We need a self-driving delivery robot for hospital wards: an upright closed cabinet on wheels that takes drugs, meals and specimens to isolation rooms, so nurses stop walking them over. Plan on 200 a year. We're a small robot assembly shop; that volume won't carry hardened production tools, and two people build each machine with hand tools.

It carries two ward boxes, each 280 wide, 200 deep and 250 high, up to 15 kg apiece and kept apart. It must drive through and turn round in a 600 mm gap, stay under 1,400 mm tall so staff see over it, and weigh under 65 kg empty. I want at least 1 m/s, ten hours' running at a 60 W average, and a recharge within five hours. The dock exists: two sprung contacts, 97 and 117 mm above the floor, 20 N each, 6.5 A, and it may sit 25 mm off to either side. Expect 1:12 ramps, 10 mm lift sills, mopped floors and open stairwells. People will lean on it: 80 N at 1.1 m shouldn't tip it, empty or loaded.

It gets unloaded beside beds, so opening it can't take extra floor space. A trapped hand must feel no more than 100 N. Shut, it holds against a 150 N pull and stays locked if power fails, though someone authorised with tools can still get in. Anyone standing must be able to hit a stop, and one nurse must then be able to roll it aside. It's wiped with disinfectant daily and should catch a 1.5 litre spill. Leave a flat-looking spot outside for an A7 asset label.

## Design

**What the ward asks of the base**

With an empty mass of about 55 kg and 30 kg of boxes, the robot weighs 540 N empty and 834 N loaded. On a 1:12 ramp the slope takes 69 N and rolling about 17 N, so the drive must push with 86 N. Mopped floors give a friction of perhaps 0.4, so tyre load matters as much as torque.

**Round, and 520 across**

The body has to turn inside 600 mm. A round body with both drive wheels on its middle axis turns in its own width, and 520 over the bumper leaves 40 mm a side for steering error. A square with the same sweep has sides of 368. Its casters would stand only 123 from the middle, and a 320 wide bay would leave no room for door pockets.

The four casters stand 103 out and 147 fore and aft. Each 80 mm wheel swings to about 241 from the centre, just inside the bumper's hoop at 244. A body of 560 would gain some stability but halve the steering room.

**Tyres that gain grip with the load**

Six wheels on a rigid base lose traction in any dip. Sprung drive wheels stay down, but their load is nearly fixed: springs set for 95 N a tyre would need a friction of 86/190 = 0.45 on the loaded ramp.

So each side has a bogie that carries the drive wheel and the nose caster on a pin 65 ahead of the axle. With the casters trailing and the weight central, the pins take 167/232 = 72% of the weight, and the tyres 62/127 = 49% of that. They carry 35%, or 292 N loaded. On that load the ramp needs a friction of 86/292 = 0.29, and somewhat more as the weight shifts back on the slope. The bogie swings 4.5° each way, so the caster can rise 127 × tan 4.5° = 10 mm against the tyre, the height of a sill. A coil-over damper on each side checks the nod.

The beam is 30 x 60 aluminium bar on two acetal bushes and a 20 mm stainless pin. Two dowels under each pivot block set the wheel's toe.

**Wheel drive and brakes**

Bought 8 inch hub motors give 7 N m rated and 14 peak. The ramp takes 43 N x 0.1015 m = 4.4 N m each. At 113 rpm the 203 mm tyre runs at 1.2 m/s. Geared motors beside the wheels would take the width that the battery needs.

Spring-applied brakes of 8 N m give 158 N together, against 69 N of slope. They would lock the robot after a stop, so a held button frees them through its own fuse from the battery.

**Seeing the floor, the feet and the stairs**

A lidar on top would look over feet and bed wheels; one on the nose would see half the room. It therefore sits in a slot between base and cabinet, 271 to 296 high. Four 12 mm steel spacers carry the cabinet across, and each hides less than 5° of view.

Three drop sensors look 15° down and see the floor about 880 ahead of the nose casters. Braking loaded from 1.2 m/s on 292 x 0.4 = 117 N takes about 0.52 m, and 0.70 m at a friction of 0.3. That leaves 0.18 m to react, so the controller must cap speed at 1.0 m/s, which takes 0.49 m, and at 0.4 down ramps, where a friction of 0.3 leaves (88 - 69)/85 = 0.22 m/s² and the stop takes 0.36 m. The bumper trips after 2 mm and gives 6 more, which serves only below 0.1 m/s; above that the lidar, the depth camera and the tail sensors must stop the robot short. All three act through processors, so a safety-rated scanner must drop the stop relays itself; its room has to be worked out.

**Doors that stay inside the circle**

A hinged door over this opening would sweep some 350 mm into the room. Two curved leaves slide 50° behind the side shells instead. A single sliding leaf would need twice that swing. Open, they leave about 310 between the soft edges at the waist.

Each leaf hangs from a 6 mm steel rocker on a common pivot above the bays, which sets its arc; nylon shoes in a grooved track only guide its foot. A 2 N m gearmotor works a 35 mm crank and a link to a 70 mm arm. Mid-swing gives about 2/0.035 x 0.07 = 4 N m. A leaf assembly under 3 kg on a 1:12 cross-slope asks about 0.5. Near shut, the crank's lever falls to 18.7 mm, and at the motor's 3 N m peak a hand feels 3/0.0187 x 0.0634/0.218 = about 47 N.

**Locked at top and foot**

One solenoid bolt drops through both rockers and needs power only to lift. A pull of 150 N at a leaf's top puts about 750 N on it, 47 from the pivot. A bolt there alone would let the foot twist open, so a yoke on the bolt carries two 6 mm rods that drop behind steel rails at the feet, at 150 x 240/206 = 175 N each. Bolt, yoke and rods weigh about 6 N; the coil lifts 11. Without power, two security screws and the dome come off, and the yoke lifts by hand.

**Bays and skin without hard tools**

The lower box stands on three runners, 18 high, in a formed ABS tub 25 deep that holds about 2 litres; the upper one stands on a 2 mm stainless shelf at 620. At 200 a year, shells, leaves, head band and dome are vacuum-formed from ABS sheet on one-sided tools, which asks for draft and no undercuts. The skirts are cut flat and bent hot. Plates and brackets are laser-cut, round posts are bar tapped at both ends, and small awkward shapes are printed in PA12. Bumpers and door nosings are press-moulded EPDM. A rolled 84 x 120 plate on the right leaf takes the A7 label.

**Power, stop and cables**

A 25.6 V, 25 Ah lithium iron phosphate pack holds 640 Wh, low between the bogies. Two copper strips on the tail, 79 wide, meet the dock. A stop button at the tail alone would be out of reach from the nose, so a second sits beside the screen, both 1,116 high. Each has two contacts, in series with the other's; each pair drops one of two series relays in the wheel supply, while the computer stays on.

One trunk of cables crosses the lidar slot and climbs behind the liner. The wheel leads have free loops for the bogies' swing.

**Building and servicing it**

The base plate takes the wheel modules, battery and tail shelf, then the deck. The cabinet frame follows, then doors, head plate, shells, head band and dome; the skirts go on last. With the nose skirt and one stop off, the battery slides out by its handle.

**Check against the brief**

- Gap and height: met, 520 of 600 and 1,258 of 1,400 mm.
- Mass: about 55 kg of 65 by estimate, before feet, scanner and larger pack; to be weighed.
- Boxes: met. The door gives about 310, the lower bay 289 between tub rim and shelf, and both bays are about 250 deep at a box's corners. The 15 kg loads are to be tested.
- Speed: met on the level, 1.2 m/s, and 1.0 once capped; missed down ramps, at 0.4. From 1.0 a stop there takes 1/(2 x 0.22) = 2.3 m, so more weight on the braked wheels has to be worked out, or the buyer asked whether 0.4 will do.
- Ten hours at 60 W: missed by a little. The last tenth is kept for freeing the brakes, which leaves 576 Wh, or 9.6 hours. A 30 Ah pack must go in: 768 Wh less a tenth gives 11.5 hours, enough to outlast some ageing. It stands about 23 taller and lifts the power board with it, so that board's cables have to be laid out anew under the deck.
- Recharge: met with the robot switched off, 25/6.5 = 3.8 hours, and 27/6.5 = 4.2 for what a run takes out of the larger pack; whatever it draws while awake lengthens that, and over 6.5 - 27/5 = 1.1 A misses the five hours, so what must sleep on the dock has to be worked out. Dock: strip heights match and 79 mm covers 25 either way; contact under 20 N, also on the screw heads 26 mm out, to be tested.
- Ramp: met on torque; grip to be tested.
- Sill: to be tested. From rest I expect it to need a friction near 0.6, so a wet sill needs a run-up, and the robot must halt well back from lift doors, inside the car too; whether a car leaves it the room is part of the test. If not, larger nose casters have to be worked out, and room for them, as these already swing to the hoop.
- Stairs: to be tested. The drop sensors too act through a processor; a circuit that lets them drop the stop relays must be added.
- 80 N lean: missed empty. Pushed forward it tips at 540 x 127/1,100 = 62 N at most: the body starts to lean on its dampers from roughly 35 N, which carries its weight forward. Even a 560 base would reach only some 74 N. Loaded, the same sum gives 96 N, but the lean may bring that below 80; to be tested. Catch feet round the base plate, 235 out and just high enough to pass a 10 mm sill, must stop the lean; 80 N needs 80 x 1,100/540 = 163, and about 500 x 12/170 = 35 more, as weight perhaps 500 up shifts before feet 12 off the floor and 170 ahead of the pins touch. Their clearance over sills and ramps has to be worked out, and a lean from every side tested. The model below lacks these feet, the safety-rated scanner, the drop sensors' relay circuit, the higher tub rim, the 30 Ah pack and the socket for a spare one, and each of them holds up its release.
- Floor space to open: met.
- Trapped hand: met by calculation for the steady push, 47 N of 100, if the door board's current limit, not yet set, holds the motor to 3 N m; the first knock is to be tested.
- 150 N pull: to be tested. At half height the bare steel edge bar would bend 10 mm; the bonded leaf should about halve that.
- Locked without power: met. Opened with tools: bolt and rods lift by hand, but sliding a leaf then turns its gearmotor backwards; to be tested.
- Stop: met, from the tail and sides by one button and from the nose by the other.
- Roll aside: met on the level, at about 17 N; up a ramp, 86 N with one hand on the button is to be tested. Missed with a flat or missing battery, when the brakes stay on. The release button needs a socket for a spare 24 V pack, and the ward must keep one charged. The socket's return wire, and a diode that keeps its current out of the flat battery, have to be worked out on the door board.
- Spill: met on the level. The tub holds about 2 litres, and a tight box on its runners displaces 280 x 200 x 5 mm = 0.3, which leaves about 1.7. Standing on the tub's floor, the box would displace 280 x 200 x 23 mm = 1.3 and leave under 1 litre. Missed climbing a 1:12 ramp: over the tub's 330 the liquid shifts 27, more than its depth, and under 1 litre stays in. The rim at the doors must rise; how far has to be worked out. Wiping: to be tested with the ward's disinfectant.
- Label: met, 84 x 120 for 74 x 105.
- 200 a year without hardened tools: met by the chosen processes; build hours not costed.
- Two people with hand tools: not shown. Welded hoops and pressed bearings, bushes and standoffs must come ready joined; a trial build must prove the rest.

design.py (build123d, millimetres) builds the pieces and their assembly, and ends with product, the parts list, where each made piece names the folder of its shop programs. Part 1 of 4:

FILE: design.py
"""Hospital delivery robot: a round differential-drive base under a waisted cabinet with two sliding doors.
It travels toward +y (its nose); doors, charging strips and one of two stop buttons face -y (its tail).
Bearings round the body count from the tail toward +x."""
from collections import defaultdict
from functools import cache
from math import asin, atan2, cos, degrees, hypot, radians, sin, sqrt, tan

from build123d import *


# Skin
BASE_R, WALL, SEAM = 250, 3, 1
BUMPER_Z, BUMPER_TUCK = (18, 52), (11, 12)
BUMPER_R, BUMPER_WALL, BUMPER_LIP_R = 260, 2, 244  # its switch closes after 2 mm, and the cushion gives 6 more; a stop from 0.1 m/s takes 5.3
SKIRT_Z, SKIRT_SPAN = (53, 271), 179.8
WAIST = [(248, 302), (242.3, 376), (236.8, 450), (229, 610), (226, 780), (231.5, 925), (247, 1035)]
SHELL_Z, OPENING = (WAIST[0][1], WAIST[-1][1]), 350
RING_Z, RING_R, RING_DRAFT, RING_WALL = (1036, 1058), (211, 247.5), 2, 2.4
BAND = [(RING_R[1], RING_Z[1]), (234, 1122), (209, 1180)]
BAND_TOP, HATCH_R = BAND[-1][1], 168
RIM_GAP = (0.3, 0.1)  # under the trimmed rims of band and dome
DOME = [(205, BAND_TOP + RIM_GAP[1]), (160, 1218), (90, 1246), (0, 1258)]
STOP_AT, STOP_Z, STOP_D, STOP_H, STOP_TRAVEL = (0, 147), 1116, 32, 14, 4  # one at the tail, one beside the screen
PANEL_HOLE = 22.3  # IEC 60947-5-1 panel hole for 22 mm operators
DOOR_PLATE, DOOR_PLATE_AT = (84, 120, 1), (16.5, 382)
STRIP_Z, STRIP_H, STRIP_R, STRIP_SPAN, STRIP_SCREWS = (97, 117), 12, (248.5, 251.5), 18, (-6, 6)
CARRIER_Z, CARRIER_R, CARRIER_SPAN, CARRIER_GAP = (86, 128), 240, 21, (0.6, 1)
CONTACT_SLEEVE = (5, 8.5)
TAIL_SENSOR_R, TAIL_SENSOR_AT, TAIL_SENSOR_Z, TAIL_SENSOR_HOLES = 239, (13, -13), 74, 18  # they watch for feet, under the lidar's plane
SENSOR_EAR, TAIL_WINDOW = (30, 22, 4), 10
SCREEN, SCREEN_HOLES = (165, 100, 12), (146, 76)  # the standard outline of a 7 inch 800 x 480 panel
SCREEN_Z, BEZEL, PANEL = 1120, (176, 106, 6), (171, 100.4, 1.5)
BEZEL_LIP, PANEL_SUNK, BAND_WINDOW, BAND_WINDOW_Z = 2, 19, (176, 108, 6), 1117
GRILLE_D, GRILLE = 4, [(s * (115 + 2.5 * i), 1100 + 10 * j) for s in (1, -1) for i in range(-2, 3) for j in range(-1, 2)]
LOOK_DOWN, DROP_DOWN = 25, 15  # camera and drop sensors watch the floor ahead
CAMERA_Z, CAMERA_R, CAMERA_HOLES = 1000, 188, 45
LENSES, LENS_PORT_Z = (-28, 0, 28), 983
NOSE_HOLES = [(x, LENS_PORT_Z, 24) for x in LENSES] + [(14 * i, 860 + 14 * j, 8) for i in range(-3, 4) for j in range(3)]  # lens ports and air outlet
SWITCH_R, SWITCH_AT, SWITCH_Z, FINGER_HOLE = 243, 106, 215, 30  # the main switch lies sunk behind the skirt
SONAR_Z, SENSOR_WINDOW, RELEASE_AT = 235, 20, 213

# Base
PLATE_T, PLATE_Z, PLATE_R = 5, 26, 244
HOOP_T, HOOP_SPAN, LEAD_AT, LEAD_HOLE = 2, 179, 55, 12
RIBBON, RIBBON_Z, RIBBON_SPAN, CUSHION, CUSHION_HOLE = (1.5, 14), 40, 174, (10, 16), 8
WHEEL_D, WHEEL_W, WHEEL_X, HUB_D, AXLE_D, AXLE_FLATS, AXLE_END = 203, 50, 185, 165, 16, 13, 72
# On each side a bogie carries the drive wheel and the nose caster; the tail casters are fast to the frame.
# The tyres so bear over a third of the weight at any payload, gain load at a sill, and stay down in a dip or at the foot of a ramp.
BOGIE_X, BOGIE_Y, BOGIE_Z = 137, 65, 65
BEAM_T, BEAM_H, BEAM_Y = 30, 60, (-66, 84)
CAP, CAP_HOLES, AXLE_SLOT = (30, 52, 12), (14, 34), 16.1
AXLE_WASHER, AXLE_THREAD = (28, 3), 12  # the hub so runs 2.7 clear of the bogie's pin
ARM_T, ARM_Y, ARM_HOLES = 8, 57, (14, 36)
DAMPER_AT, DAMPER_EYE, DAMPER_STROKE, DAMPER_SPRING, PISTON_Z = (142, 168), (12, 10), 20, (24, 1.8, 54), (26, 30)
FORK_W, FORK_H, FORK_SLOT, FORK_FLOOR, FORK_EYE = 20, 34, 10.1, 18, 26.5
BLOCK, BLOCK_HOLES, BLOCK_BORE = (40, 30, 50), (26, 18), 16
DOWEL, DOWEL_SEAT, DOWEL_HOLE, DOWEL_SLOT_L = (4, 12), (3.98, 10), 4.02, 6
JOURNAL_D, PIN_HEAD, END_PLAY = 20, (28, 3), 0.6  # the beam's sides stay as extruded
BUSH_D, BUSH_BORE, BUSH_L, BUSH_FLANGE, BUSH_PRESS = 24, 20.2, 15, (28, 2), 0.1  # pressing closes the bore to 20.1
BUFFER_D, BUFFER_T, BUFFER_Y, BUMP_GAP = 20, 6, -50, 10
CASTER_AT, CASTER_H, CASTER_D, CASTER_TRAIL, CASTER_TOP_W, CASTER_HOLES, CASTER_ROOM, CASTER_PLATE_T = (103, 147), 107, 80, 20, 60, 45, 128, 6
DECK_Z, DECK_R = 248, 242
BATTERY, PAD = (140, 180, 117), (38, 24, 4)
GUARD_T, GUARD_Y, GUARD_HOLES, GUARD_NOTCH = 2, (-88, 46), (168, 64), (44, 10)
BOARD_T, STANDOFF_H, STANDOFF_D, BOARD_EDGE, MAIN_FUSE_AT = 1.6, 14, 4.2, 6, (29, 45.5)
POWER_BOARD, CONTROL_BOARD, MOTION_BOARD_AT, DRIVER_AT = (130, 134), (150, 90), (0, 125), (0, -153)
TAIL_PLATE_Z, TAIL_PLATE_T, TAIL_PLATE_W, TAIL_PLATE_Y = 128, 4, 156, (-228, -94)
SONAR_R, SONAR_AT, SONAR_HOLES = 229, (118, 150, 210, 242), 24
DROP_AT, TAIL_DROP_R, TAIL_DROP_AT, DROP_Z, DROP_HOLES = (169, 180, 191), 222, (14, -14), 212, 22
SKIRT_POST, SKIRT_POST_AT, SKIRT_POST_SCREW, SKIRT_SCREW_Z = (20, 12, 186), (85, 95, 265, 275), 13, (72, 220)
CARRIER_FEET, CARRIER_FOOT_T = [(-42, -220), (42, -220)], 5
TRIM_T, TRIM_R, TRIM_SCREW_R, TRIM_AT = 2, (196, 208, 220, 244, 246.5), 202, (45, 315, 135, 225)
TRIM_FLANGE = 2.2  # the flat of a formed dish thins least
LIDAR_HOLES, IMU_AT, IMU_HOLES = (40, 40), (-100, 20), 44
GROMMET_D = 25

# Cabinet
FLOOR_Z, FLOOR_T, FLOOR_R = 298, 6, 241
ROOF_Z, ROOF_R = 960, 204
LINER_X, LINER_Y, LINER_R, LINER_SCREW_Z = 160, (-115, 132), 60, (340, 605, 930)
PROFILE, PROFILE_BORE, PROFILE_SLOT = 20, 4.2, [(3.1, 10), (3.1, 8.2), (5.5, 8.2), (5.5, 6.6), (2.8, 3.9)]  # 20 series, slot 6
SIDE_UPRIGHT_Y, BACK_UPRIGHT_X = -75, 66
SHELF_Z, SHELF_T, SHELF_R, SHELF_LIP, SHELF_SIDE, SHELF_BACK = 620, 2, 197, 25, (-115, 65), 180
TUB_R, TUB_H, TUB_WALL, TUB_DRAFT = 202, 25, 1.9, 4
RUNNER, RUNNER_X, RUNNER_Y = (14, 240, 18), (-90, 0, 90), -20  # on the tub's floor a box would displace 1.3 litres; on these, 0.3
JAMB_Y, JAMB_Z, JAMB_GAP = -100, 338, 1.5
TRUNK, LAMP_AT = (94, 152), (0, 90)
TAB_AT, TAB_T, TAB_SCREW_R = (62, 118, 242, 298, 155, 205), 2, 224
HOOK_PIN_R, HOOK_HOLE, HOOK_LIFT = 230, 6, 0.5  # a shell hangs on its tabs; its hooks float over screw heads

# Doors and their drives
DOOR_INSET, DOOR_Z, DOOR_X, DOOR_SWING, DOOR_MID = 8, (308, 1031), (8.05, 184), 50, 26
RIB_T, RIB_DEEP, RIB_Z, RIB_AT = 6, 10, (348, 970), 46
STILE_T, STILE_Y, STILE_TOE, STILE_HEAD, STILE_BOSS = 8, 0.55, 6, (17, 32), 7
NOSING_Z, NOSING_T, NOSING_GAP = (DOOR_Z[0], 1029), 11, 2
TONGUE_L, TONGUE_W, SOCKET_W = 9, (5, 2.5), (7, 4)
TRACK_R, TRACK_W, TRACK_H, TRACK_MID, TRACK_SPAN, TRACK_SCREWS = 214, 18, 12, 51, 96, (-36, 0, 36)
GROOVE_W, GROOVE_H, GROOVE_SPAN, TRACK_PAD_H = 10, 7, 87.35, 10
FOOT_AT, FOOT_Z, FOOT_T, SHOE_D, SHOE_L = (10, 42), 320, 4, 9.4, 10
BEARING, BEARING_SEAT = (12, 28, 8), 27.98  # 6001-2RS in an N7 seat
PIVOT_D, PIVOT_COLLAR, SPACER_D, SPACER_BORE = 11.99, 5, 16, 12.1
DOOR_HUB_D, DOOR_HUB_LIP, DOOR_HUB_BORE, DOOR_HUB_HOLES = 48, 3, 24, (27, 27)
ROCKER_T, SPOKE_W = 6, 54  # the drive's 45 N at a leaf's foot twists the spoke to 50 MPa
ROCKER_ARM, ROCKER_ARC, HANGER_R, HANGER_BOLTS = 70, (203, 221), 212, (-12, 0, 12)
HANGER_SPAN, HANGER_PAD = 47.6, (132, 15)
# Each rocker shuts against its own post, which is set in a slot of the roof with the bolt home.
DOOR_STOP, DOOR_STOP_R, SETTING = (12, 46), 130, 4
FASCIA_R, FASCIA_SPAN, FASCIA_SLOT_AT, FASCIA_TAB_AT = (197, 200), 180, 9, (27, 75, -27, -75)
CRANK, CRANK_T, CRANK_HUB, LINK, BALL_W, ROD_END_L, PIN_HOLE = 35, 10, 22, 100, 10, 27, 5.2
MOTOR_SHAFT, MOTOR_FLAT, MOTOR_PCD = 8, 3, 28
LATCH_AT, LATCH_BOLT, LATCH_HOLE, LATCH_NOSE, LATCH_LIFT, LATCH_CASE = (0, 47), 10, 11, 16, 18, (32, 66)  # 150 N at a leaf's top is 750 N at the bolt
STRIKER, STRIKER_HOLES = (40, 20, 8), (26, 0)
# A yoke on the same bolt lifts two rods. Each drops behind a rail on a leaf's foot, where 150 N is 175 N at the rod.
ROD_D, ROD_X, ROD_HOLE, ROD_GAP, ROD_CLEAR, YOKE_Z, YOKE = 6, 201, 6.5, 2.5, 4, 1110, (14, 4)
RAIL_R, RAIL_T, KEEPER_W, KEEPER_SCREWS, KEEPER_FOOT_T = (204, 221), 4, 26, (188, 14), 6
SENSOR_R, SENSOR_AT, SENSOR_GAP = 175, (18.5, 83.5), 1.2  # the gap is set by two nuts

# Head
HEAD_Z, HEAD_T, HEAD_R = 1030, 4, 231
DOOR_BOARD_AT = (0, -16)
COMPUTER_AT, COMPUTER_HOLES = (0, -112), (70, 90)
ROUTER_AT, ROUTER_HOLES, SPEAKER_AT, SPEAKER_HOLES = (-155, 30), (0, 80), (170, 35), (0, 70)
FAN_AT, FAN_HOLES = (0, 140), (40, 40)
READER, READER_AT, READER_Z, READER_HOLES, READER_SUNK = (40, 50, 7), -33, 1105, 30, 5
HEAD_POST_R, HEAD_POST_AT = 180, (45, 135, 225, 315)
CLIP_AT, CLIP_SPAN, CLIP_T, CLIP_BARB = (20, 110, 200, 290), 6, 2.6, 1.4
SEAL_R, SEAL_H = (193.5, 199.5), 4
DOME_SCREW_AT, DOME_SCREW_Z, PRY_NOTCH = (123, 237), 1202, 12

# Threads: pitch, clearance hole, depth of a blind thread; its pilot goes PILOT deeper
PITCH, CLEAR, TAPPED, PILOT = {3: 0.5, 4: 0.7, 5: 0.8, 6: 1}, {3: 3.4, 4: 4.5, 5: 5.5, 6: 6.6}, {3: 8, 4: 11, 5: 14, 6: 15}, 3
EDGE, BREAK = 0.5, 0.3  # chamfer of turned and bored edges; break of the cut edges of base plate and floor
UP, DOWN, EAST, WEST, NOSE, TAIL = (0, 0, 1), (0, 0, -1), (1, 0, 0), (-1, 0, 0), (0, 1, 0), (0, -1, 0)
ON, UNDER = (Align.CENTER, Align.CENTER, Align.MIN), (Align.CENTER, Align.CENTER, Align.MAX)
FLIP, OVER = Rot(180, 0, 0), Rot(0, 180, 0)


def polar(r, bearing):
    return r * sin(radians(bearing)), -r * cos(radians(bearing))


def grid(apart, centre=(0, 0)):
    """The corners of a rectangle; two points if one side is 0."""
    return list(dict.fromkeys((centre[0] + i * apart[0] / 2, centre[1] + j * apart[1] / 2) for i in (1, -1) for j in (1, -1)))


def both_sides(*points):
    return [(s * x, y) for s in (1, -1) for x, y in points]


def abreast(r, bearing, apart):
    """Two points side by side on the tangent at that radius and bearing."""
    x, y = polar(r, bearing)
    return [(x + s * apart / 2 * cos(radians(bearing)), y + s * apart / 2 * sin(radians(bearing))) for s in (1, -1)]


def board_holes(size, centre=(0, 0)):
    return grid([v - 2 * BOARD_EDGE for v in size], centre)


def inward(r, bearing, z):
    """A place whose x points to the body's axis."""
    return Rot(0, 0, bearing) * Pos(0, -r, z) * Rot(0, 0, 90)


def outward(r, bearing, z, rise=0):
    """A place whose z points out of the body."""
    return Rot(0, 0, bearing) * Pos(0, -r, z) * Rot(90 - rise, 0, 0)


def swing_to_buffer(face, gap):
    """The angle at which a face of the bogie's beam, so far from the pin's level, meets the far edge of its buffer."""
    reach = BOGIE_Y - BUFFER_Y + BUFFER_D / 2
    return round(degrees(atan2(face + gap, reach) - asin(face / hypot(reach, face + gap))), 1)


# Levels and patterns that follow from the sizes
PLATE_TOP, DECK_TOP, ROOF_TOP = (z + PLATE_T for z in (PLATE_Z, DECK_Z, ROOF_Z))
CASTER_TOP, TAIL_PLATE_TOP = CASTER_H + CASTER_PLATE_T, TAIL_PLATE_Z + TAIL_PLATE_T
FLOOR_TOP, HEAD_TOP, AXLE_Z = FLOOR_Z + FLOOR_T, HEAD_Z + HEAD_T, WHEEL_D / 2
HOOP_Z = (BUMPER_Z[0] + BUMPER_WALL, BUMPER_Z[1] - BUMPER_WALL)
CUSHION_R, CUSHION_Z = (PLATE_R + HOOP_T, PLATE_R + HOOP_T + CUSHION[0]), (RIBBON_Z - CUSHION[1] / 2, RIBBON_Z + CUSHION[1] / 2)
TAIL_SENSORS = [outward(TAIL_SENSOR_R, a, TAIL_SENSOR_Z) for a in TAIL_SENSOR_AT]
BEAM_TOP, CAP_Z = CASTER_H, AXLE_Z + AXLE_FLATS / 2  # the cap stands 1 clear of the beam, and so clamps the axle
SLOT_DEEP = BEAM_TOP - AXLE_Z + AXLE_FLATS / 2
AXLE_SHOULDER = WHEEL_X - BOGIE_X - BEAM_T / 2 - AXLE_WASHER[1]
DAMPER_L = DECK_Z - BEAM_TOP - ARM_T - 2 * FORK_EYE
SPRING_SEAT = (DAMPER_L - DAMPER_SPRING[2]) / 2
JOURNAL_L = BEAM_T + 2 * BUSH_FLANGE[1] + END_PLAY
BLOCK_X = BOGIE_X - JOURNAL_L / 2 - BLOCK[0] / 2
PIN_SHANK, PIN_L = BLOCK_BORE - 0.01, PIN_HEAD[1] + JOURNAL_L + BLOCK[0] - 0.5  # short, so that its screw draws the shoulder onto the block
DROOP = swing_to_buffer(BOGIE_Z - BEAM_TOP + BEAM_H, BEAM_TOP - BEAM_H - PLATE_TOP - BUFFER_T)
BUMP = swing_to_buffer(BEAM_TOP - BOGIE_Z, BUMP_GAP)
GUARD_H, POWER_BOARD_AT = BATTERY[2] + 1, (0, sum(GUARD_Y) / 2)
BATTERY_STOP_Y = BATTERY[1] / 2 + 0.7 * PAD[2]  # the foam is squeezed 30%
PIVOT_L = HEAD_Z - ROOF_TOP - 0.3  # short, so that its screw clamps the rings and spacers
LOW_ROCKER_Z = ROOF_TOP + PIVOT_COLLAR + 2 * BEARING[2]
LINK_Z = (LOW_ROCKER_Z + ROCKER_T, LOW_ROCKER_Z + ROCKER_T + BALL_W)
MID_SPACER_L = 2 * ROCKER_T + BALL_W
ROCKER_PIN = polar(ROCKER_ARM, 90 - DOOR_SWING / 2)
CRANK_HALF = degrees(asin(-ROCKER_PIN[1] / CRANK))
CRANK_SWING = round(2 * CRANK_HALF, 1)
CRANK_PIN = (ROCKER_PIN[0], ROCKER_PIN[1] + LINK)
MOTOR_AT = (ROCKER_PIN[0] + CRANK * cos(radians(CRANK_HALF)), LINK)
RODS, ROD_R, ROD_AT = both_sides((ROD_X, LATCH_AT[1])), hypot(ROD_X, LATCH_AT[1]), degrees(atan2(ROD_X, -LATCH_AT[1]))
RAIL_Z = FOOT_Z + FOOT_T
ROD_Z = RAIL_Z + RAIL_T + ROD_CLEAR - LATCH_LIFT
STILE_X, STILE_Z = DOOR_X[0] + STILE_T / 2, (RAIL_Z + RAIL_T, LINK_Z[0])
DOOR_STOPS = both_sides(polar(DOOR_STOP_R, DOOR_MID - degrees(asin((SPOKE_W + DOOR_STOP[0]) / 2 / DOOR_STOP_R))))
FASCIA_Z = (ROOF_TOP + SEAM / 2, LINK_Z[1] - SEAM)
FASCIA_STEPS = [(-FASCIA_SLOT_AT - 0.3, (sum(LINK_Z) - SEAM) / 2), (FASCIA_SLOT_AT, LOW_ROCKER_Z - SEAM)]  # from this bearing on, its edge is so high
KEEPER_FEET = both_sides(*abreast(KEEPER_SCREWS[0], ROD_AT, KEEPER_SCREWS[1]))
CASTER_SPACERS, BASE_POSTS, SIDE_POSTS = both_sides((178, -125), (82, -218), (100, -72)), both_sides((165, -150)), both_sides((226, 0), (178, 125))
SHELF_POSTS, BUFFERS = both_sides((30, -104), (30, -195)), both_sides((BOGIE_X, BUFFER_Y))
CASTER_SCREWS, ARM_SCREWS = grid((CASTER_HOLES, CASTER_HOLES), CASTER_AT), grid(ARM_HOLES, (BOGIE_X, ARM_Y))
BLOCK_SCREWS, BLOCK_DOWELS = (both_sides(*grid(apart, (BLOCK_X, BOGIE_Y))) for apart in (BLOCK_HOLES, (BLOCK_HOLES[0], 0)))
DOWEL_HOLES, DOWEL_SLOTS = BLOCK_DOWELS[::2], BLOCK_DOWELS[1::2]
SKIRT_POST_R = BASE_R - WALL - 0.1
SKIRT_POST_SCREWS = [polar(SKIRT_POST_R - SKIRT_POST_SCREW, a) for a in SKIRT_POST_AT]
SLOT_SPACERS = grid((280, 0), (0, -115)) + grid((152, 0), (0, 123))
ROOF_POSTS = grid((344, 0), (0, 84)) + [(0, -175)]
HEAD_POSTS = [polar(HEAD_POST_R, a) for a in HEAD_POST_AT]
UPRIGHTS = grid((2 * (LINER_X + WALL) + PROFILE, 0), (0, SIDE_UPRIGHT_Y)) + grid((2 * BACK_UPRIGHT_X, 0), (0, LINER_Y[1] + WALL + PROFILE / 2))
GROOVE_ENDS = [polar(TRACK_R, s * GROOVE_SPAN / 2) for s in (1, -1)]
TRACK_HOLES = [polar(TRACK_R, s * TRACK_MID + a) for s in (1, -1) for a in TRACK_SCREWS]
MOTOR_HOLES = [(s * MOTOR_AT[0] + x, MOTOR_AT[1] + y) for s in (1, -1) for x, y in (polar(MOTOR_PCD / 2, a) for a in range(0, 360, 90))]
CAMERA_WAY = (-TRUNK[0], TRUNK[1])

# Round posts with a thread in each end: diameter, length, thread
POSTS = {"Caster spacer": (14, CASTER_H - PLATE_TOP, 6), "Base post": (16, DECK_Z - CASTER_TOP, 6), "Side post": (14, DECK_Z - PLATE_TOP, 6),
         "Shelf post": (14, TAIL_PLATE_Z - PLATE_TOP, 6), "Stop post": (BUFFER_D, DECK_Z - BEAM_TOP - BUMP_GAP - BUFFER_T, 6),
         "Slot spacer": (12, FLOOR_Z - DECK_TOP, 6), "Roof post": (14, HEAD_Z - ROOF_TOP, 6), "Head post": (14, BAND_TOP - WALL - HEAD_TOP, 4)}

# Sockets of the bought units: plug, mouth, the way out, the row of pins
MOUTHS = {"XT60": (13.6, 6.2, 8.5), "USB-A": (13, 5.7, 12.5), "USB-C": (9, 3.3, 7), "JST PH 2": (6.3, 5, 5), "JST PH 3": (8.3, 5, 5), "JST PH 4": (10.3, 5, 5),
          "JST PH 6": (14.3, 5, 5), "JST XH 7": (20.3, 6.2, 5.5), "pluggable 5.08 3": (15.8, 15.5, 8.5), "pluggable 3.81 4": (16.5, 11.5, 6.5)}
PORTS = {
    "Battery": {"power": ("XT60", (40, BATTERY[1] / 2, 103), NOSE, EAST), "data": ("JST PH 3", (-30, BATTERY[1] / 2, 103), NOSE, EAST)},
    "Wheel driver": {"power": ("XT60", (10, 5, 31), UP, EAST), "can": ("JST PH 3", (-22, 20, 31), UP, EAST),
                     "right phases": ("pluggable 5.08 3", (50, 20, 31), UP, EAST), "right signals": ("JST XH 7", (48, -15, 31), UP, EAST),
                     "left phases": ("pluggable 5.08 3", (-50, 20, 31), UP, EAST), "left signals": ("JST XH 7", (-48, -15, 31), UP, EAST)},
    "Computer": {"power": ("pluggable 3.81 4", (65, 26, 20), EAST, NOSE), "speaker": ("JST PH 2", (65, 6, 12), EAST, NOSE), "lidar": ("USB-A", (65, -8, 28), EAST, NOSE),
                 "router": ("USB-A", (-65, 28, 14), WEST, NOSE), "camera": ("USB-A", (-65, 10, 28), WEST, NOSE), "screen": ("USB-C", (-65, -8, 28), WEST, NOSE)},
    "Lidar": {"usb": ("USB-C", (38, 0, 8), EAST, NOSE)},
    "Router": {"usb": ("USB-C", (0, -20, 24), UP, EAST)},
    "Speaker": {"in": ("JST PH 2", (0, -15, 60), UP, EAST)},
    "Sonar": {"bus": ("JST PH 4", (11, 0, -15), EAST, NOSE)},
    "Drop sensor": {"out": ("JST PH 3", (0, 0, 12), UP, NOSE)},
    "Tail sensor": {"bus": ("JST PH 4", (0, 8, -4), NOSE, EAST)},
    "Inertial unit": {"bus": ("JST PH 4", (0, -17, 8), TAIL, EAST)},
    "Door motor": {"drive": ("JST PH 6", (0, 0, 80), UP, EAST)},
    "Depth camera": {"usb": ("USB-C", (45, 0, 12), EAST, UP)},
    "Badge reader": {"bus": ("JST PH 4", (0, 25, 3.5), NOSE, EAST)},
    "Screen": {"usb": ("USB-C", (30, 10, -SCREEN[2]), DOWN, EAST)},
}


# Curves and features that several pieces share
def point_at_height(curve, z):
    """Radius of a profile at a height, and how far its face looks upward there."""
    lo, hi = 0, 1
    for _ in range(30):
        u = (lo + hi) / 2
        lo, hi = (u, hi) if (curve @ u).Y < z else (lo, u)
    return (curve @ u).X, degrees(atan2(-(curve % u).X, (curve % u).Y))


def on_waist(z):
    return point_at_height(Edge.make_spline([Vector(p) for p in WAIST]), z)


def on_band(bearing, z):
    r, rise = point_at_height(Edge.make_three_point_arc(*BAND), z)
    return outward(r, bearing, z, rise)


def dome_curve():
    return Edge.make_spline([Vector(p) for p in DOME], [Vector(-2, 2.2), Vector(-1, 0)])


def on_dome(bearing, z):
    r, rise = point_at_height(dome_curve(), z)
    return outward(r, bearing, z, rise)


def waist_strip(outer, inner, heights):
    """The section between two insets of the cabinet's profile."""
    with BuildSketch() as section:
        with BuildLine():
            a, b = Spline(*[(r - outer, z) for r, z in WAIST]), Spline(*[(r - inner, z) for r, z in WAIST])
            Line(a @ 0, b @ 0)
            Line(a @ 1, b @ 1)
        make_face()
        if heights != SHELL_Z:
            patch((0, BASE_R), heights, Mode.INTERSECT)
    return section.sketch


def patch(xs, ys, mode=Mode.ADD):
    with Locations((sum(xs) / 2, sum(ys) / 2)):
        Rectangle(abs(xs[1] - xs[0]), abs(ys[1] - ys[0]), mode=mode)


def outline(*corners):
    """A polygon; a third number rounds that corner."""
    with BuildSketch() as section:
        with BuildLine():
            Polyline(*[c[:2] for c in corners], close=True)
        make_face()
        for x, y, r in (c for c in corners if len(c) == 3):
            fillet(section.vertices().sort_by_distance((x, y, 0))[0], r)
    return section.sketch


def box_section(radii, heights):
    return outline((radii[0], heights[0]), (radii[1], heights[0]), (radii[1], heights[1]), (radii[0], heights[1]))


def swept_round(section, span=360, mode=Mode.ADD):
    """Revolves a section (radius, height) about z, evenly to both sides of -y."""
    revolve(Rot(0, 0, 0 if span == 360 else -90 - span / 2) * (Plane.XZ * section), Axis.Z, span, mode=mode)


def holes(points, d):
    with Locations(*points):
        Hole(d / 2)


def setting_slots(places, d):
    """Slots for a screw, each at a point and square to a bearing."""
    with BuildSketch() as slots, Locations(*[Pos(*p) * Rot(0, 0, bearing) for p, bearing in places]):
        SlotCenterToCenter(SETTING, d)
    extrude(slots.sketch, PLATE_T, mode=Mode.SUBTRACT)


def wall_holes(places, d, reach=16):
    with Locations(*places):
        Cylinder(d / 2, reach, mode=Mode.SUBTRACT)


def blind_threads(places, m):
    core, deep = (m - PITCH[m]) / 2, TAPPED[m] + PILOT
    with Locations(*places):
        Cylinder(m / 2, TAPPED[m], align=UNDER, mode=Mode.SUBTRACT)
        Cylinder(core, deep, align=UNDER, mode=Mode.SUBTRACT)
        with Locations((0, 0, -deep)):
            Cone(0, core, core * tan(radians(20)), align=UNDER, mode=Mode.SUBTRACT)


def disc(d, z0, z1, mode=Mode.ADD):
    with Locations((0, 0, z0)):
        Cylinder(d / 2, z1 - z0, align=ON, mode=mode)


def slab(length, width, z0, z1, r=0, at=(0, 0), mode=Mode.ADD):
    with BuildSketch(Plane.XY.offset(z0)) as plan:
        with Locations(at):
            RectangleRounded(length, width, r) if r else Rectangle(length, width)
    extrude(plan.sketch, z1 - z0, dir=UP, mode=mode)


def rims(part, *rings):
    """The round edges of these diameters and heights."""
    return [e for e in part.edges().filter_by(GeomType.CIRCLE) if any(abs(2 * e.radius - d) < 1e-3 and abs(e.arc_center.Z - z) < 1e-3 for d, z in rings)]


def sockets(unit):
    for plug, mouth, out, row in PORTS[unit].values():
        width, high, deep = MOUTHS[plug]
        with Locations(Plane(mouth, row, out).location):
            Box(width, high, 2 * deep, mode=Mode.SUBTRACT)


def bent(line, t, r=None):
    """The section of a sheet bent along this middle line, with an inner radius of one thickness unless given."""
    with BuildSketch() as section:
        with BuildLine():
            FilletPolyline(*line, radius=(r or t) + t / 2)
        trace(line_width=t)
    return section.sketch


def angle_line(foot, high, lean=0):
    return [(foot, TAB_T / 2), (TAB_T / 2, TAB_T / 2), (TAB_T / 2 + (high - TAB_T / 2) * tan(radians(lean)), high)]


def on_leg(name, z, y=0):
    """A place on the outer face of an angle bracket's upright."""
    _, (x0, z0), (x1, z1) = ANGLES[name][0]
    return Plane((x0 + (x1 - x0) * (z - z0) / (z1 - z0), y, z), TAIL, (z0 - z1, 0, x1 - x0)).offset(TAB_T / 2).location


def feet(name):
    """Where the screws of all copies of an angle bracket stand."""
    return [tuple((place * Pos(x, y)).position)[:2] for place in BRACKETS[name] for x, y, _ in ANGLES[name][2]]


# Angle brackets: middle line, width, holes in the foot (x, y, d), holes in the upright (y, z, d)
HOOK_R, TAB_R = on_waist(FLOOR_TOP + HOOK_LIFT + 1)[0] - WALL - 0.25, WAIST[-1][0] - WALL - 0.25
ANGLES = {
    "Shell hook": (angle_line(20.5, 30, on_waist(FLOOR_TOP + 15)[1]), 20, [(HOOK_R - HOOK_PIN_R, 0, HOOK_HOLE)], []),
    "Shell tab": (angle_line(28, 30, -on_waist(HEAD_TOP - 15)[1]), 20, [(TAB_R - TAB_SCREW_R, 0, CLEAR[4])], []),
    "Camera bracket": (angle_line(25, 43, -LOOK_DOWN), 60, [(16, y, CLEAR[4]) for y in (18, -18)], [(s * CAMERA_HOLES / 2, CAMERA_Z - ROOF_TOP, CLEAR[3]) for s in (1, -1)]),
    "Drop bracket": (angle_line(52, 46, DROP_DOWN), 32, [(44, y, CLEAR[4]) for y in (8, -8)],
                     [(0, DECK_Z - DROP_Z, 9)] + [(s * DROP_HOLES / 2, DECK_Z - DROP_Z, CLEAR[3]) for s in (1, -1)]),
    "Switch bracket": (angle_line(25, 52), 36, [(16, y, CLEAR[4]) for y in (10, -10)], [(0, DECK_Z - SWITCH_Z, PANEL_HOLE)]),
    "Fascia tab": (angle_line(22, 17), 16, [(14, 0, CLEAR[4])], []),
    "Battery stop": (angle_line(90, 32), 40, [(x, 0, CLEAR[5]) for x in (30, 80)], []),
}
BRACKETS = {"Camera bracket": [inward(CAMERA_R, 180, ROOF_TOP)], "Drop bracket": [inward(DECK_R, a, DECK_Z) * FLIP for a in DROP_AT],
            "Switch bracket": [inward(SWITCH_R, SWITCH_AT, DECK_Z) * FLIP], "Battery stop": [inward(-BATTERY_STOP_Y, a, PLATE_TOP) for a in (180, 0)],
            "Fascia tab": [inward(FASCIA_R[0] - 0.2, a, ROOF_TOP) for a in FASCIA_TAB_AT]}
GUARD_HALF = [(GUARD_HOLES[0] / 2 + 9, GUARD_T / 2), (BATTERY[0] / 2 + 0.5 + GUARD_T / 2, GUARD_T / 2), (BATTERY[0] / 2 + 0.5 + GUARD_T / 2, GUARD_H + GUARD_T / 2)]
GUARD_LINE = GUARD_HALF + [(-x, z) for x, z in reversed(GUARD_HALF)]
LINER_HALF = [(LINER_X + WALL / 2, LINER_Y[0]), (LINER_X + WALL / 2, LINER_Y[1] + WALL / 2)]
LINER_LINE, LINER_H = LINER_HALF + [(-x, y) for x, y in reversed(LINER_HALF)], ROOF_Z - FLOOR_TOP - SEAM


def liner_screws(z, proud=0):
    """Places on the liner's inner face in front of the four uprights."""
    ways = [((s * (LINER_X - proud), SIDE_UPRIGHT_Y, z), (-s, 0, 0)) for s in (1, -1)] + [((s * BACK_UPRIGHT_X, LINER_Y[1] - proud, z), TAIL) for s in (1, -1)]
    return [Plane(at, UP, way).location for at, way in ways]


def profile_outline():
    side = [(PROFILE / 2, PROFILE / 2 - 1), (PROFILE / 2 - 1, PROFILE / 2)] + PROFILE_SLOT + [(-x, y) for x, y in reversed(PROFILE_SLOT)]
    return [(x * c - y * s, x * s + y * c) for c, s in ((1, 0), (0, 1), (-1, 0), (0, -1)) for x, y in side]


# Skin
def bumper_section(inset, inner_r=BUMPER_LIP_R):
    low, high, r = BUMPER_Z[0] + inset, BUMPER_Z[1] - inset, BUMPER_R - inset
    return outline((inner_r, low), (BUMPER_R - BUMPER_TUCK[0] - 0.5 * inset, low, 5 - inset), (r, BUMPER_Z[0] + BUMPER_TUCK[1] + 0.25 * inset, 16 - inset),
                   (r, high, 1 if inset else 2), (inner_r, high))


def make_bumper():
    with BuildPart() as bumper:
        swept_round(bumper_section(0), 180)
        swept_round(bumper_section(BUMPER_WALL, 0), mode=Mode.SUBTRACT)
    return bumper.part


SKIRT_HOLES = [(s * SKIRT_POST_AT[0], z, CLEAR[4]) for s in (1, -1) for z in SKIRT_SCREW_Z]
DROP_WINDOW_Z = round(DROP_Z - (BASE_R - DECK_R + (DECK_Z - DROP_Z - TAB_T) * tan(radians(DROP_DOWN))) * tan(radians(DROP_DOWN)))
TAIL_SKIRT_HOLES = SKIRT_HOLES + [(a, TAIL_SENSOR_Z, TAIL_WINDOW) for a in TAIL_SENSOR_AT]
NOSE_SKIRT_HOLES = (SKIRT_HOLES + [(a - 180, SONAR_Z, SENSOR_WINDOW) for a in SONAR_AT] + [(a - 180, DROP_WINDOW_Z, SENSOR_WINDOW) for a in DROP_AT]
                    + [(SWITCH_AT - 180, SWITCH_Z, FINGER_HOLE)])
CARRIER_WINDOW = (CARRIER_SPAN + CARRIER_GAP[0], (CARRIER_Z[0] - CARRIER_GAP[1], CARRIER_Z[1] + CARRIER_GAP[1]))


def skirt_half(openings):
    swept_round(box_section((BASE_R - WALL, BASE_R), SKIRT_Z), SKIRT_SPAN)
    for bearing, z, d in openings:
        wall_holes([outward(BASE_R, bearing, z)], d)


def make_tail_skirt():
    with BuildPart() as skirt:
        skirt_half(TAIL_SKIRT_HOLES)
        swept_round(box_section((CARRIER_R, BASE_R + 1), CARRIER_WINDOW[1]), CARRIER_WINDOW[0], Mode.SUBTRACT)
    return skirt.part


def make_nose_skirt():
    with BuildPart() as skirt:
        skirt_half(NOSE_SKIRT_HOLES)
    return skirt.part


def make_charging_carrier():
    with BuildPart() as carrier:
        swept_round(box_section((CARRIER_R, BASE_R), CARRIER_Z), CARRIER_SPAN)
        for x, y in CARRIER_FEET:
            slab(12, 28, TAIL_PLATE_Z - CARRIER_FOOT_T, TAIL_PLATE_Z, 1, (x, y - 6))
            slab(3, 26, CARRIER_Z[0] + 6, TAIL_PLATE_Z, 0, (x * 5 / 6, y - 7))
        # An apron behind the skirt has an ear for each tail sensor
        swept_round(box_section((CARRIER_R, CARRIER_R + WALL), (TAIL_SENSOR_Z - SENSOR_EAR[1] / 2, CARRIER_Z[0])), CARRIER_SPAN)
        with Locations(*TAIL_SENSORS):
            Box(*SENSOR_EAR, align=ON)
        wall_holes(TAIL_SENSORS, 8.6)
        wall_holes([seat * Pos(*p) for seat in TAIL_SENSORS for p in grid((TAIL_SENSOR_HOLES, 0))], CLEAR[3])
        for z in STRIP_Z:
            swept_round(box_section(STRIP_R, (z - STRIP_H / 2 - 0.3, z + STRIP_H / 2 + 0.3)), STRIP_SPAN + 0.2, Mode.SUBTRACT)
            wall_holes([outward(CARRIER_R, a, z) for a in STRIP_SCREWS], CONTACT_SLEEVE[0] + 0.3, 24)
        wall_holes([(*p, TAIL_PLATE_Z) for p in CARRIER_FEET], CLEAR[4])
    return carrier.part


def make_charging_strip():
    with BuildPart() as strip:
        swept_round(box_section(STRIP_R, (-STRIP_H / 2, STRIP_H / 2)), STRIP_SPAN)
        with Locations(*[outward(STRIP_R[1], a, 0) for a in STRIP_SCREWS]):
            CounterSinkHole(CLEAR[3] / 2, 1.12 * 3, 5, 90)
    return strip.part


def trim_section(inset, foot=-3):
    _, toe, ridge, shoulder, rim = TRIM_R
    top, flange = SKIRT_Z[1] - DECK_TOP - inset, 0 if inset else TRIM_FLANGE
    heel = rim - inset + (rim - shoulder) * (-3 - foot) / (top + 3)
    return outline((0, foot), (heel, foot), (shoulder - inset, top, 5 - inset), (ridge + inset / 2, top, 6 - inset), (toe + inset / 2, flange, 2 + inset), (0, flange))


def make_lower_trim():
    """A half ring: with one half off, the lidar slides out of the slot."""
    with BuildPart() as trim:
        swept_round(trim_section(0))
        swept_round(trim_section(TRIM_T), mode=Mode.SUBTRACT)
        Hole(TRIM_R[0])
        holes([polar(TRIM_SCREW_R, a) for a in TRIM_AT[:2]], CLEAR[4])
        split(bisect_by=Plane.XZ.offset(SEAM / 2))
    return trim.part


def make_upper_trim():
    with BuildPart() as trim:
        disc(2 * FLOOR_R + 6, 0, TRIM_T)
        Hole(ROOF_R)
    return trim.part


def make_side_shell():
    with BuildPart() as shell:
        swept_round(waist_strip(0, WALL, SHELL_Z), 120)
        split(bisect_by=Plane.XZ.offset(OPENING / 2))
    return shell.part


def make_nose_shell():
    with BuildPart() as shell:
        swept_round(waist_strip(0, WALL, SHELL_Z), 120)
        Box(OPENING - 2 * SEAM, 3 * BASE_R, BAND_TOP, align=ON, mode=Mode.INTERSECT)
        with BuildSketch(Plane.XZ):
            for x, z, d in NOSE_HOLES:
                with Locations((x, z)):
                    Circle(d / 2)
        extrude(amount=BASE_R, mode=Mode.SUBTRACT)
    return shell.part


@cache
def make_right_leaf():
    with BuildPart() as leaf:
        swept_round(waist_strip(DOOR_INSET, DOOR_INSET + WALL, DOOR_Z), 140)
        slab(DOOR_X[1] - DOOR_X[0], 3 * BASE_R, 0, BAND_TOP, at=(sum(DOOR_X) / 2, 0), mode=Mode.INTERSECT)
    return leaf.part


def make_left_leaf():
    right = make_right_leaf()
    with BuildPart() as leaf:
        mirror(right, Plane.YZ)
    return leaf.part


def nosing_ridge(widths, levels, heights, mode=Mode.ADD):
    """A tapered ridge along the middle of a nosing."""
    middle = DOOR_INSET + (WALL + RIB_DEEP) / 2
    loft([Pos(0, 0, z) * waist_strip(middle - w / 2, middle + w / 2, heights) for w, z in zip(widths, levels)], ruled=True, mode=mode)


def make_door_nosing():
    """The soft meeting edge of the right leaf, grooved for the left one's tongue. It spares fingers; the cabinet is not sealed."""
    with BuildPart() as nosing:
        extrude(waist_strip(DOOR_INSET, DOOR_INSET + WALL + RIB_DEEP, NOSING_Z), NOSING_T, dir=UP)
        nosing_ridge(SOCKET_W, (NOSING_T, NOSING_T - TONGUE_L), SHELL_Z, Mode.SUBTRACT)
    return nosing.part


def make_tongue_nosing():
    """Its tongue lies 7 deep in the other nosing, and touches nowhere: the posts alone stop the doors."""
    base = round(2 * DOOR_X[0] - NOSING_T - NOSING_GAP)
    with BuildPart() as nosing:
        extrude(waist_strip(DOOR_INSET, DOOR_INSET + WALL + RIB_DEEP, NOSING_Z), base, dir=DOWN)
        nosing_ridge(TONGUE_W, (-base, -base - TONGUE_L), (NOSING_Z[0] + SEAM, NOSING_Z[1] - SEAM))
    return nosing.part


DOOR_PLATE_R = round(on_waist(DOOR_PLATE_AT[1])[0] - DOOR_INSET)


def make_door_plate():
    width, high, t = DOOR_PLATE
    with BuildPart() as plate:
        swept_round(box_section((DOOR_PLATE_R, DOOR_PLATE_R + t), (-high / 2, high / 2)), 30)
        with BuildSketch(Plane.XZ):
            RectangleRounded(width, high, 4)
        extrude(amount=BASE_R, mode=Mode.INTERSECT)
    return plate.part


def ring_section(inset, top=RING_Z[1]):
    inner, outer, low = RING_R[0] + inset, RING_R[1] - inset, RING_Z[0] + inset
    flare = RING_DRAFT * (top - RING_Z[1]) / (RING_Z[1] - low)
    return outline((inner - flare, top), (inner + RING_DRAFT, low, 5.5 - inset), (outer - RING_DRAFT, low, 5.5 - inset), (outer + flare, top))


def make_light_ring():
    with BuildPart() as ring:
        swept_round(ring_section(0))
        swept_round(ring_section(RING_WALL), mode=Mode.SUBTRACT)
        wall_holes([(*polar(TAB_SCREW_R, a), RING_Z[0]) for a in TAB_AT], CLEAR[4])
    return ring.part


def band_section(inset, foot=RING_Z[1] + RIM_GAP[0]):
    arc = Edge.make_three_point_arc(*BAND)
    with BuildSketch() as section:
        with Locations(arc.arc_center):
            Circle(arc.radius - inset)
        patch((0, 2 * BASE_R), (foot, BAND_TOP - inset), Mode.INTERSECT)
        fillet(section.vertices().sort_by_distance((*BAND[-1], 0))[0], 7 - inset)
    return section.sketch


def make_head_band():
    with BuildPart() as band:
        swept_round(band_section(0))
        swept_round(band_section(WALL), mode=Mode.SUBTRACT)
        wall_holes([(0, 0, BAND_TOP)], 2 * HATCH_R)
        wall_holes([(*p, BAND_TOP) for p in HEAD_POSTS], CLEAR[4])
        wall_holes([on_band(a, STOP_Z) for a in (*STOP_AT, RELEASE_AT)], PANEL_HOLE)
        wall_holes([on_band(*p) for p in GRILLE], GRILLE_D)
        with BuildSketch(Plane.XZ), Locations((0, BAND_WINDOW_Z)):
            RectangleRounded(*BAND_WINDOW)
        extrude(amount=-BASE_R, mode=Mode.SUBTRACT)
    return band.part


def dome_section(inset):
    crown = dome_curve()
    points = [crown @ (k / 10) + (crown % (k / 10)).rotate(Axis.Z, 90) * inset for k in range(11)]
    with BuildSketch() as section:
        with BuildLine():
            Spline(*points, tangents=[crown % 0, crown % 1])
            Polyline(points[-1], (0, points[0].Y), points[0])
        make_face()
    return section.sketch


DOME_HOLES = [(a, DOME_SCREW_Z, CLEAR[4]) for a in DOME_SCREW_AT] + [(RELEASE_AT, BAND_TOP + 1, PRY_NOTCH)]


def make_dome():
    with BuildPart() as dome:
        swept_round(dome_section(0))
        swept_round(dome_section(WALL), mode=Mode.SUBTRACT)
        for bearing, z, d in DOME_HOLES:
            wall_holes([on_dome(bearing, z)], d)
    return dome.part


def make_dome_block():
    """It is bonded to the band's flange and takes one of the dome's two security screws."""
    with BuildPart() as block:
        swept_round(box_section((HATCH_R + 0.5, SEAL_R[0] - 0.5), (BAND_TOP, BAND_TOP + 35)), CLIP_SPAN)
        swept_round(dome_section(WALL + 0.05), mode=Mode.INTERSECT)
        wall_holes([on_dome(0, DOME_SCREW_Z)], 5, 22)
    return block.part


def make_dome_clip():
    """A pad bonded under the dome, and an arm whose barb catches under the band's flange."""
    r, catch = HATCH_R - 0.05, BAND_TOP - WALL
    back, barb = r - CLIP_T, HATCH_R + CLIP_BARB
    with BuildPart() as clip:
        swept_round(outline((back, BAND_TOP), (r, BAND_TOP), (r, BAND_TOP + 55), (r - 20, BAND_TOP + 55), (r - 20, BAND_TOP + 39), (back, BAND_TOP + 28, 2)), CLIP_SPAN)
        swept_round(dome_section(WALL + 0.05), mode=Mode.INTERSECT)
        swept_round(outline((back, catch - 7), (r - 0.8, catch - 7), (barb, catch - 1.9), (barb, catch - 1.4), (r, catch), (r, BAND_TOP), (back, BAND_TOP)), CLIP_SPAN)
    return clip.part


def make_screen_bezel():
    """A well for the screen, sunk through the band's window; only its lip lies outside."""
    width, high, r = BEZEL
    ledge, front, here = -PANEL_SUNK - PANEL[2], 2 * BEZEL_LIP, on_band(0, SCREEN_Z).inverse()
    seat = ledge - SCREEN[2]
    with BuildPart() as head:
        swept_round(band_section(-0.05, RING_Z[0]), 90)
    with BuildPart() as lip:
        swept_round(band_section(-BEZEL_LIP, RING_Z[0]), 90)
    with BuildPart() as bezel:
        slab(width + 8, high + 11, seat - WALL, front, r + 2, (0, -0.5))
        add(here * head.part, mode=Mode.SUBTRACT)
        slab(width - 0.6, high - 0.6, seat - WALL, front, r)
        add(here * lip.part, mode=Mode.INTERSECT)
        slab(PANEL[0] + 0.6, PANEL[1] + 0.6, ledge, front, 4, mode=Mode.SUBTRACT)
        slab(SCREEN[0] + 1, SCREEN[1] + 1, seat, front, 0.5, mode=Mode.SUBTRACT)
        slab(SCREEN_HOLES[0] - 14, SCREEN_HOLES[1] - 6, seat - WALL, seat, 6, mode=Mode.SUBTRACT)
        holes(grid(SCREEN_HOLES), CLEAR[3])
    return bezel.part


def make_screen_panel():
    with BuildPart() as panel:
        slab(*PANEL[:2], 0, PANEL[2], 4)
    return panel.part


def make_reader_bracket():
    """A plastic bridge, bonded inside the band, that holds the reader's aerial close behind the skin."""
    back = -READER_SUNK - READER[2]
    with BuildPart() as room:
        swept_round(band_section(WALL + 0.05), 90)
    with BuildPart() as bracket:
        slab(READER[0] + 22, READER[1] - 10, back - WALL, 0, 2)
        slab(READER[0] + 1, READER[1], back, 0, mode=Mode.SUBTRACT)
        add(on_band(0, READER_Z).inverse() * room.part, mode=Mode.INTERSECT)
        holes(grid((0, READER_HOLES)), CLEAR[3])
    return bracket.part

# Base
def make_base_plate():
    casters = grid([2 * v for v in CASTER_AT])
    with BuildPart() as plate:
        with BuildSketch():
            Circle(PLATE_R)
            with Locations(*grid((2 * WHEEL_X, 0))):
                RectangleRounded(WHEEL_W + 10, 174, 12, mode=Mode.SUBTRACT)
            for x, y in casters:
                with Locations(Pos(x, y) * Rot(0, 0, degrees(atan2(y, x)))):
                    Circle(CASTER_ROOM / 2, mode=Mode.SUBTRACT)
                    Rectangle(CASTER_ROOM, CASTER_D, align=(Align.MIN, Align.CENTER), mode=Mode.SUBTRACT)  # the hoop bridges this mouth
            with Locations(*DOWEL_SLOTS):  # a block's outer dowel places it; the inner one, in a slot, only sets the toe
                SlotOverall(DOWEL_SLOT_L, DOWEL_HOLE, mode=Mode.SUBTRACT)
        extrude(amount=PLATE_T)
        holes(CASTER_SPACERS + SIDE_POSTS + SHELF_POSTS + BLOCK_SCREWS, CLEAR[6])
        holes(DOWEL_HOLES, DOWEL_HOLE)
        holes([polar(TAIL_DROP_R, a) for a in TAIL_DROP_AT], 11)
        holes([p for a in TAIL_DROP_AT for p in abreast(TAIL_DROP_R, a, DROP_HOLES)], 3)
        holes(grid(GUARD_HOLES) + feet("Battery stop"), 5)
    return plate.part


def make_bumper_hoop():
    with BuildPart() as hoop:
        swept_round(box_section((PLATE_R, PLATE_R + HOOP_T), HOOP_Z), HOOP_SPAN)
        wall_holes([outward(PLATE_R, LEAD_AT, RIBBON_Z)], LEAD_HOLE)
    return hoop.part


def make_caster_plate():
    """It carries one tail caster, and is turned over for the left one."""
    inner = CASTER_AT[0] - CASTER_TOP_W / 2
    with BuildPart() as plate:
        extrude(outline((inner, -112, 20), (88, -61, 6), (112, -61, 6), (148, -112, 10), (190, -112, 6), (190, -140, 10), (150, -194, 40), (94, -227, 10), (inner, -230, 6)),
                CASTER_PLATE_T, dir=UP)
        holes([p for p in CASTER_SPACERS + BASE_POSTS if p[0] > 0], CLEAR[6])
        holes([(x, -y) for x, y in CASTER_SCREWS], 6)
    return plate.part


def make_tail_plate():
    """The shelf of the wheel driver; the charging contacts hang under it."""
    with BuildPart() as plate:
        slab(TAIL_PLATE_W, TAIL_PLATE_Y[1] - TAIL_PLATE_Y[0], 0, TAIL_PLATE_T, 8, (0, sum(TAIL_PLATE_Y) / 2))
        holes(SHELF_POSTS, CLEAR[6])
        holes(board_holes(CONTROL_BOARD, DRIVER_AT), STANDOFF_D)
        holes(CARRIER_FEET, 4)
    return plate.part


def make_post(name):
    d, length, m = POSTS[name]
    with BuildPart() as post:
        disc(d, 0, length)
        chamfer(rims(post, (d, 0), (d, length)), EDGE)
        blind_threads([Pos(0, 0, length), FLIP], m)
    return post.part


def cross_bore(part, y, z, d):
    """A bore along x, with a lead-in at both mouths."""
    wall_holes([Pos(0, y, z) * Rot(0, 90, 0)], d, 100)
    chamfer([e for e in part.edges().filter_by(GeomType.CIRCLE) if abs(2 * e.radius - d) < 1e-3], EDGE)


def make_bogie_beam():
    with BuildPart() as beam:
        slab(BEAM_T, BEAM_Y[1] - BEAM_Y[0], -BEAM_H, 0, at=(0, sum(BEAM_Y) / 2))
        Box(BEAM_T, AXLE_SLOT, SLOT_DEEP, align=UNDER, mode=Mode.SUBTRACT)
        cross_bore(beam, BOGIE_Y, BOGIE_Z - BEAM_TOP, BUSH_D)
        blind_threads(grid(CAP_HOLES) + grid(ARM_HOLES, (0, ARM_Y)), 6)
    return beam.part


def make_bogie_arm():
    """It reaches from the beam to the nose caster and the damper, and is turned over for the left one; the battery slides out between the two."""
    edge, near, front = CASTER_AT[0] - CASTER_TOP_W / 2, CASTER_AT[1] - CASTER_TOP_W / 2 - 2, DAMPER_AT[1] + FORK_W / 2 + 4
    inner, outer, back = BOGIE_X - BEAM_T / 2, BOGIE_X + BEAM_T / 2, ARM_Y - ARM_HOLES[1] / 2 - 9
    with BuildPart() as arm:
        extrude(outline((inner, back, 4), (outer, back, 4), (outer, front, 4), (edge, front, 8), (edge, near, 12), (inner, ARM_Y, 20)), ARM_T, dir=UP)
        holes(ARM_SCREWS + [DAMPER_AT], CLEAR[6])
        holes(CASTER_SCREWS, 6)
    return arm.part


def make_damper_fork():
    with BuildPart() as fork:
        Box(FORK_W, FORK_W, FORK_H, align=ON)
        slab(FORK_SLOT, FORK_W, FORK_FLOOR, FORK_H, mode=Mode.SUBTRACT)
        wall_holes([Pos(0, 0, FORK_EYE) * Rot(0, 90, 0)], PIN_HOLE, FORK_W)
        Hole(3)
    return fork.part


def make_bogie_block():
    with BuildPart() as block:
        Box(*BLOCK, align=ON)
        cross_bore(block, 0, BOGIE_Z - PLATE_TOP, BLOCK_BORE)
        blind_threads([Pos(*p) * FLIP for p in grid(BLOCK_HOLES)], 6)
        wall_holes(grid((BLOCK_HOLES[0], 0)), DOWEL_SEAT[0], 2 * DOWEL_SEAT[1])  # two dowels set the wheel's toe
    return block.part


def make_bogie_pin():
    head, shoulder = PIN_HEAD[1], PIN_HEAD[1] + JOURNAL_L
    with BuildPart() as pin:
        disc(PIN_HEAD[0], 0, head)
        disc(JOURNAL_D, head, shoulder)
        disc(PIN_SHANK, shoulder, PIN_L)
        chamfer(rims(pin, (PIN_SHANK, PIN_L), (JOURNAL_D, shoulder), (PIN_HEAD[0], 0)), EDGE)
        blind_threads([Pos(0, 0, PIN_L)], 6)
    return pin.part


def make_axle_cap():
    with BuildPart() as cap:
        slab(*CAP[:2], 0, CAP[2], 3)
        holes(grid(CAP_HOLES), CLEAR[6])
    return cap.part


def make_axle_washer():
    """The ends of the axle's flats bear on it, and it on the beam."""
    with BuildPart() as washer:
        disc(AXLE_WASHER[0], 0, AXLE_WASHER[1])
        with BuildSketch():
            Circle(AXLE_D / 2 + 0.1)
            Rectangle(AXLE_FLATS + 0.2, AXLE_WASHER[0], mode=Mode.INTERSECT)
        extrude(amount=AXLE_WASHER[1], mode=Mode.SUBTRACT)
    return washer.part


def make_bogie_bush():
    with BuildPart() as bush:
        disc(BUSH_FLANGE[0], 0, BUSH_FLANGE[1])
        disc(BUSH_D + BUSH_PRESS, BUSH_FLANGE[1], BUSH_L)
        Hole(BUSH_BORE / 2)
        chamfer(rims(bush, (BUSH_D + BUSH_PRESS, BUSH_L), (BUSH_BORE, 0), (BUSH_BORE, BUSH_L)), EDGE)
    return bush.part


TOP_SPACER_Z = LINK_Z[1] + ROCKER_T + 2 * BEARING[2]
SLEEVES = {"Middle spacer": (SPACER_D, SPACER_BORE, MID_SPACER_L), "Top spacer": (SPACER_D, SPACER_BORE, HEAD_Z - TOP_SPACER_Z)}


def make_sleeve(name):
    d, bore, length = SLEEVES[name]
    with BuildPart() as sleeve:
        disc(d, 0, length)
        Hole(bore / 2)
        chamfer(rims(sleeve, (bore, 0), (bore, length)), EDGE)
    return sleeve.part


def make_buffer():
    with BuildPart() as buffer:
        disc(BUFFER_D, 0, BUFFER_T)
    return buffer.part


def make_battery_guard():
    with BuildPart() as guard:
        extrude(Plane.XZ.offset(-GUARD_Y[0]) * bent(GUARD_LINE, GUARD_T), GUARD_Y[1] - GUARD_Y[0], dir=NOSE)
        slab(BASE_R, 2 * GUARD_NOTCH[0], 0, GUARD_NOTCH[1], at=(0, GUARD_Y[0]), mode=Mode.SUBTRACT)  # room for the caster spacers
        holes(grid(GUARD_HOLES), CLEAR[5])
        holes(board_holes(POWER_BOARD, POWER_BOARD_AT), STANDOFF_D)
    return guard.part


def make_skirt_post():
    deep, wide, length = SKIRT_POST
    with BuildPart() as post:
        slab(deep, wide, -length, 0, at=(deep / 2, 0))
        blind_threads([(SKIRT_POST_SCREW, 0)], 6)
        blind_threads([Pos(0, 0, z - DECK_Z) * Rot(0, -90, 0) for z in SKIRT_SCREW_Z], 4)
    return post.part


def make_battery_pad():
    with BuildPart() as pad:
        slab(*PAD[:2], 0, PAD[2], 3)
    return pad.part


def make_angle(name):
    line, width, foot, upright = ANGLES[name]
    with BuildPart() as angle:
        extrude(Plane.XZ * bent(line, TAB_T), width / 2, both=True)
        for x, y, d in foot:
            wall_holes([(x, y, 0)], d)
        for y, z, d in upright:
            wall_holes([on_leg(name, z, y)], d)
    return angle.part


def make_deck():
    with BuildPart() as deck:
        disc(2 * DECK_R, 0, PLATE_T)
        holes(BUFFERS + BASE_POSTS + SIDE_POSTS + both_sides(DAMPER_AT) + SLOT_SPACERS + SKIRT_POST_SCREWS, CLEAR[6])
        holes([p for a in SONAR_AT for p in abreast(SONAR_R, a, SONAR_HOLES)] + grid(LIDAR_HOLES), CLEAR[3])
        holes([polar(TRIM_SCREW_R, a) for a in TRIM_AT] + feet("Drop bracket") + feet("Switch bracket"), 4)
        holes(board_holes(CONTROL_BOARD, MOTION_BOARD_AT), STANDOFF_D)
        holes(grid((IMU_HOLES, 0), IMU_AT), 3)
        holes([TRUNK], GROMMET_D)
    return deck.part


def make_board(size):
    with BuildPart() as board:
        slab(*size, 0, BOARD_T)
        holes(board_holes(size), 3.2)
    return board.part


def make_power_board():
    blank = make_board(POWER_BOARD)
    with BuildPart() as board:
        add(blank)
        holes([MAIN_FUSE_AT], 2.4)  # the peg of the ATO fuse holder
    return board.part


# Cabinet
def make_floor():
    with BuildPart() as floor:
        disc(2 * FLOOR_R, 0, FLOOR_T)
        holes(UPRIGHTS, CLEAR[5])
        holes([TRUNK], GROMMET_D)
        holes(TRACK_HOLES + [polar(HOOK_PIN_R, a) for a in TAB_AT], 3)
        holes(KEEPER_FEET, 4)
        with Locations(*[(*p, FLOOR_T) for p in SLOT_SPACERS]):
            CounterSinkHole(CLEAR[6] / 2, 1.12 * 6, counter_sink_angle=90)
    return floor.part


def make_upright():
    length = ROOF_Z - FLOOR_TOP
    with BuildPart() as upright:
        extrude(outline(*profile_outline()), length, dir=UP)
        Hole(PROFILE_BORE / 2)
        wall_holes([(0, 0, 0), (0, 0, length)], 5, 2 * TAPPED[5])
    return upright.part


def make_liner():
    with BuildPart() as liner:
        extrude(bent(LINER_LINE, WALL, LINER_R), LINER_H, dir=UP)
        for z in LINER_SCREW_Z:
            wall_holes(liner_screws(z - FLOOR_TOP), CLEAR[4])
    return liner.part
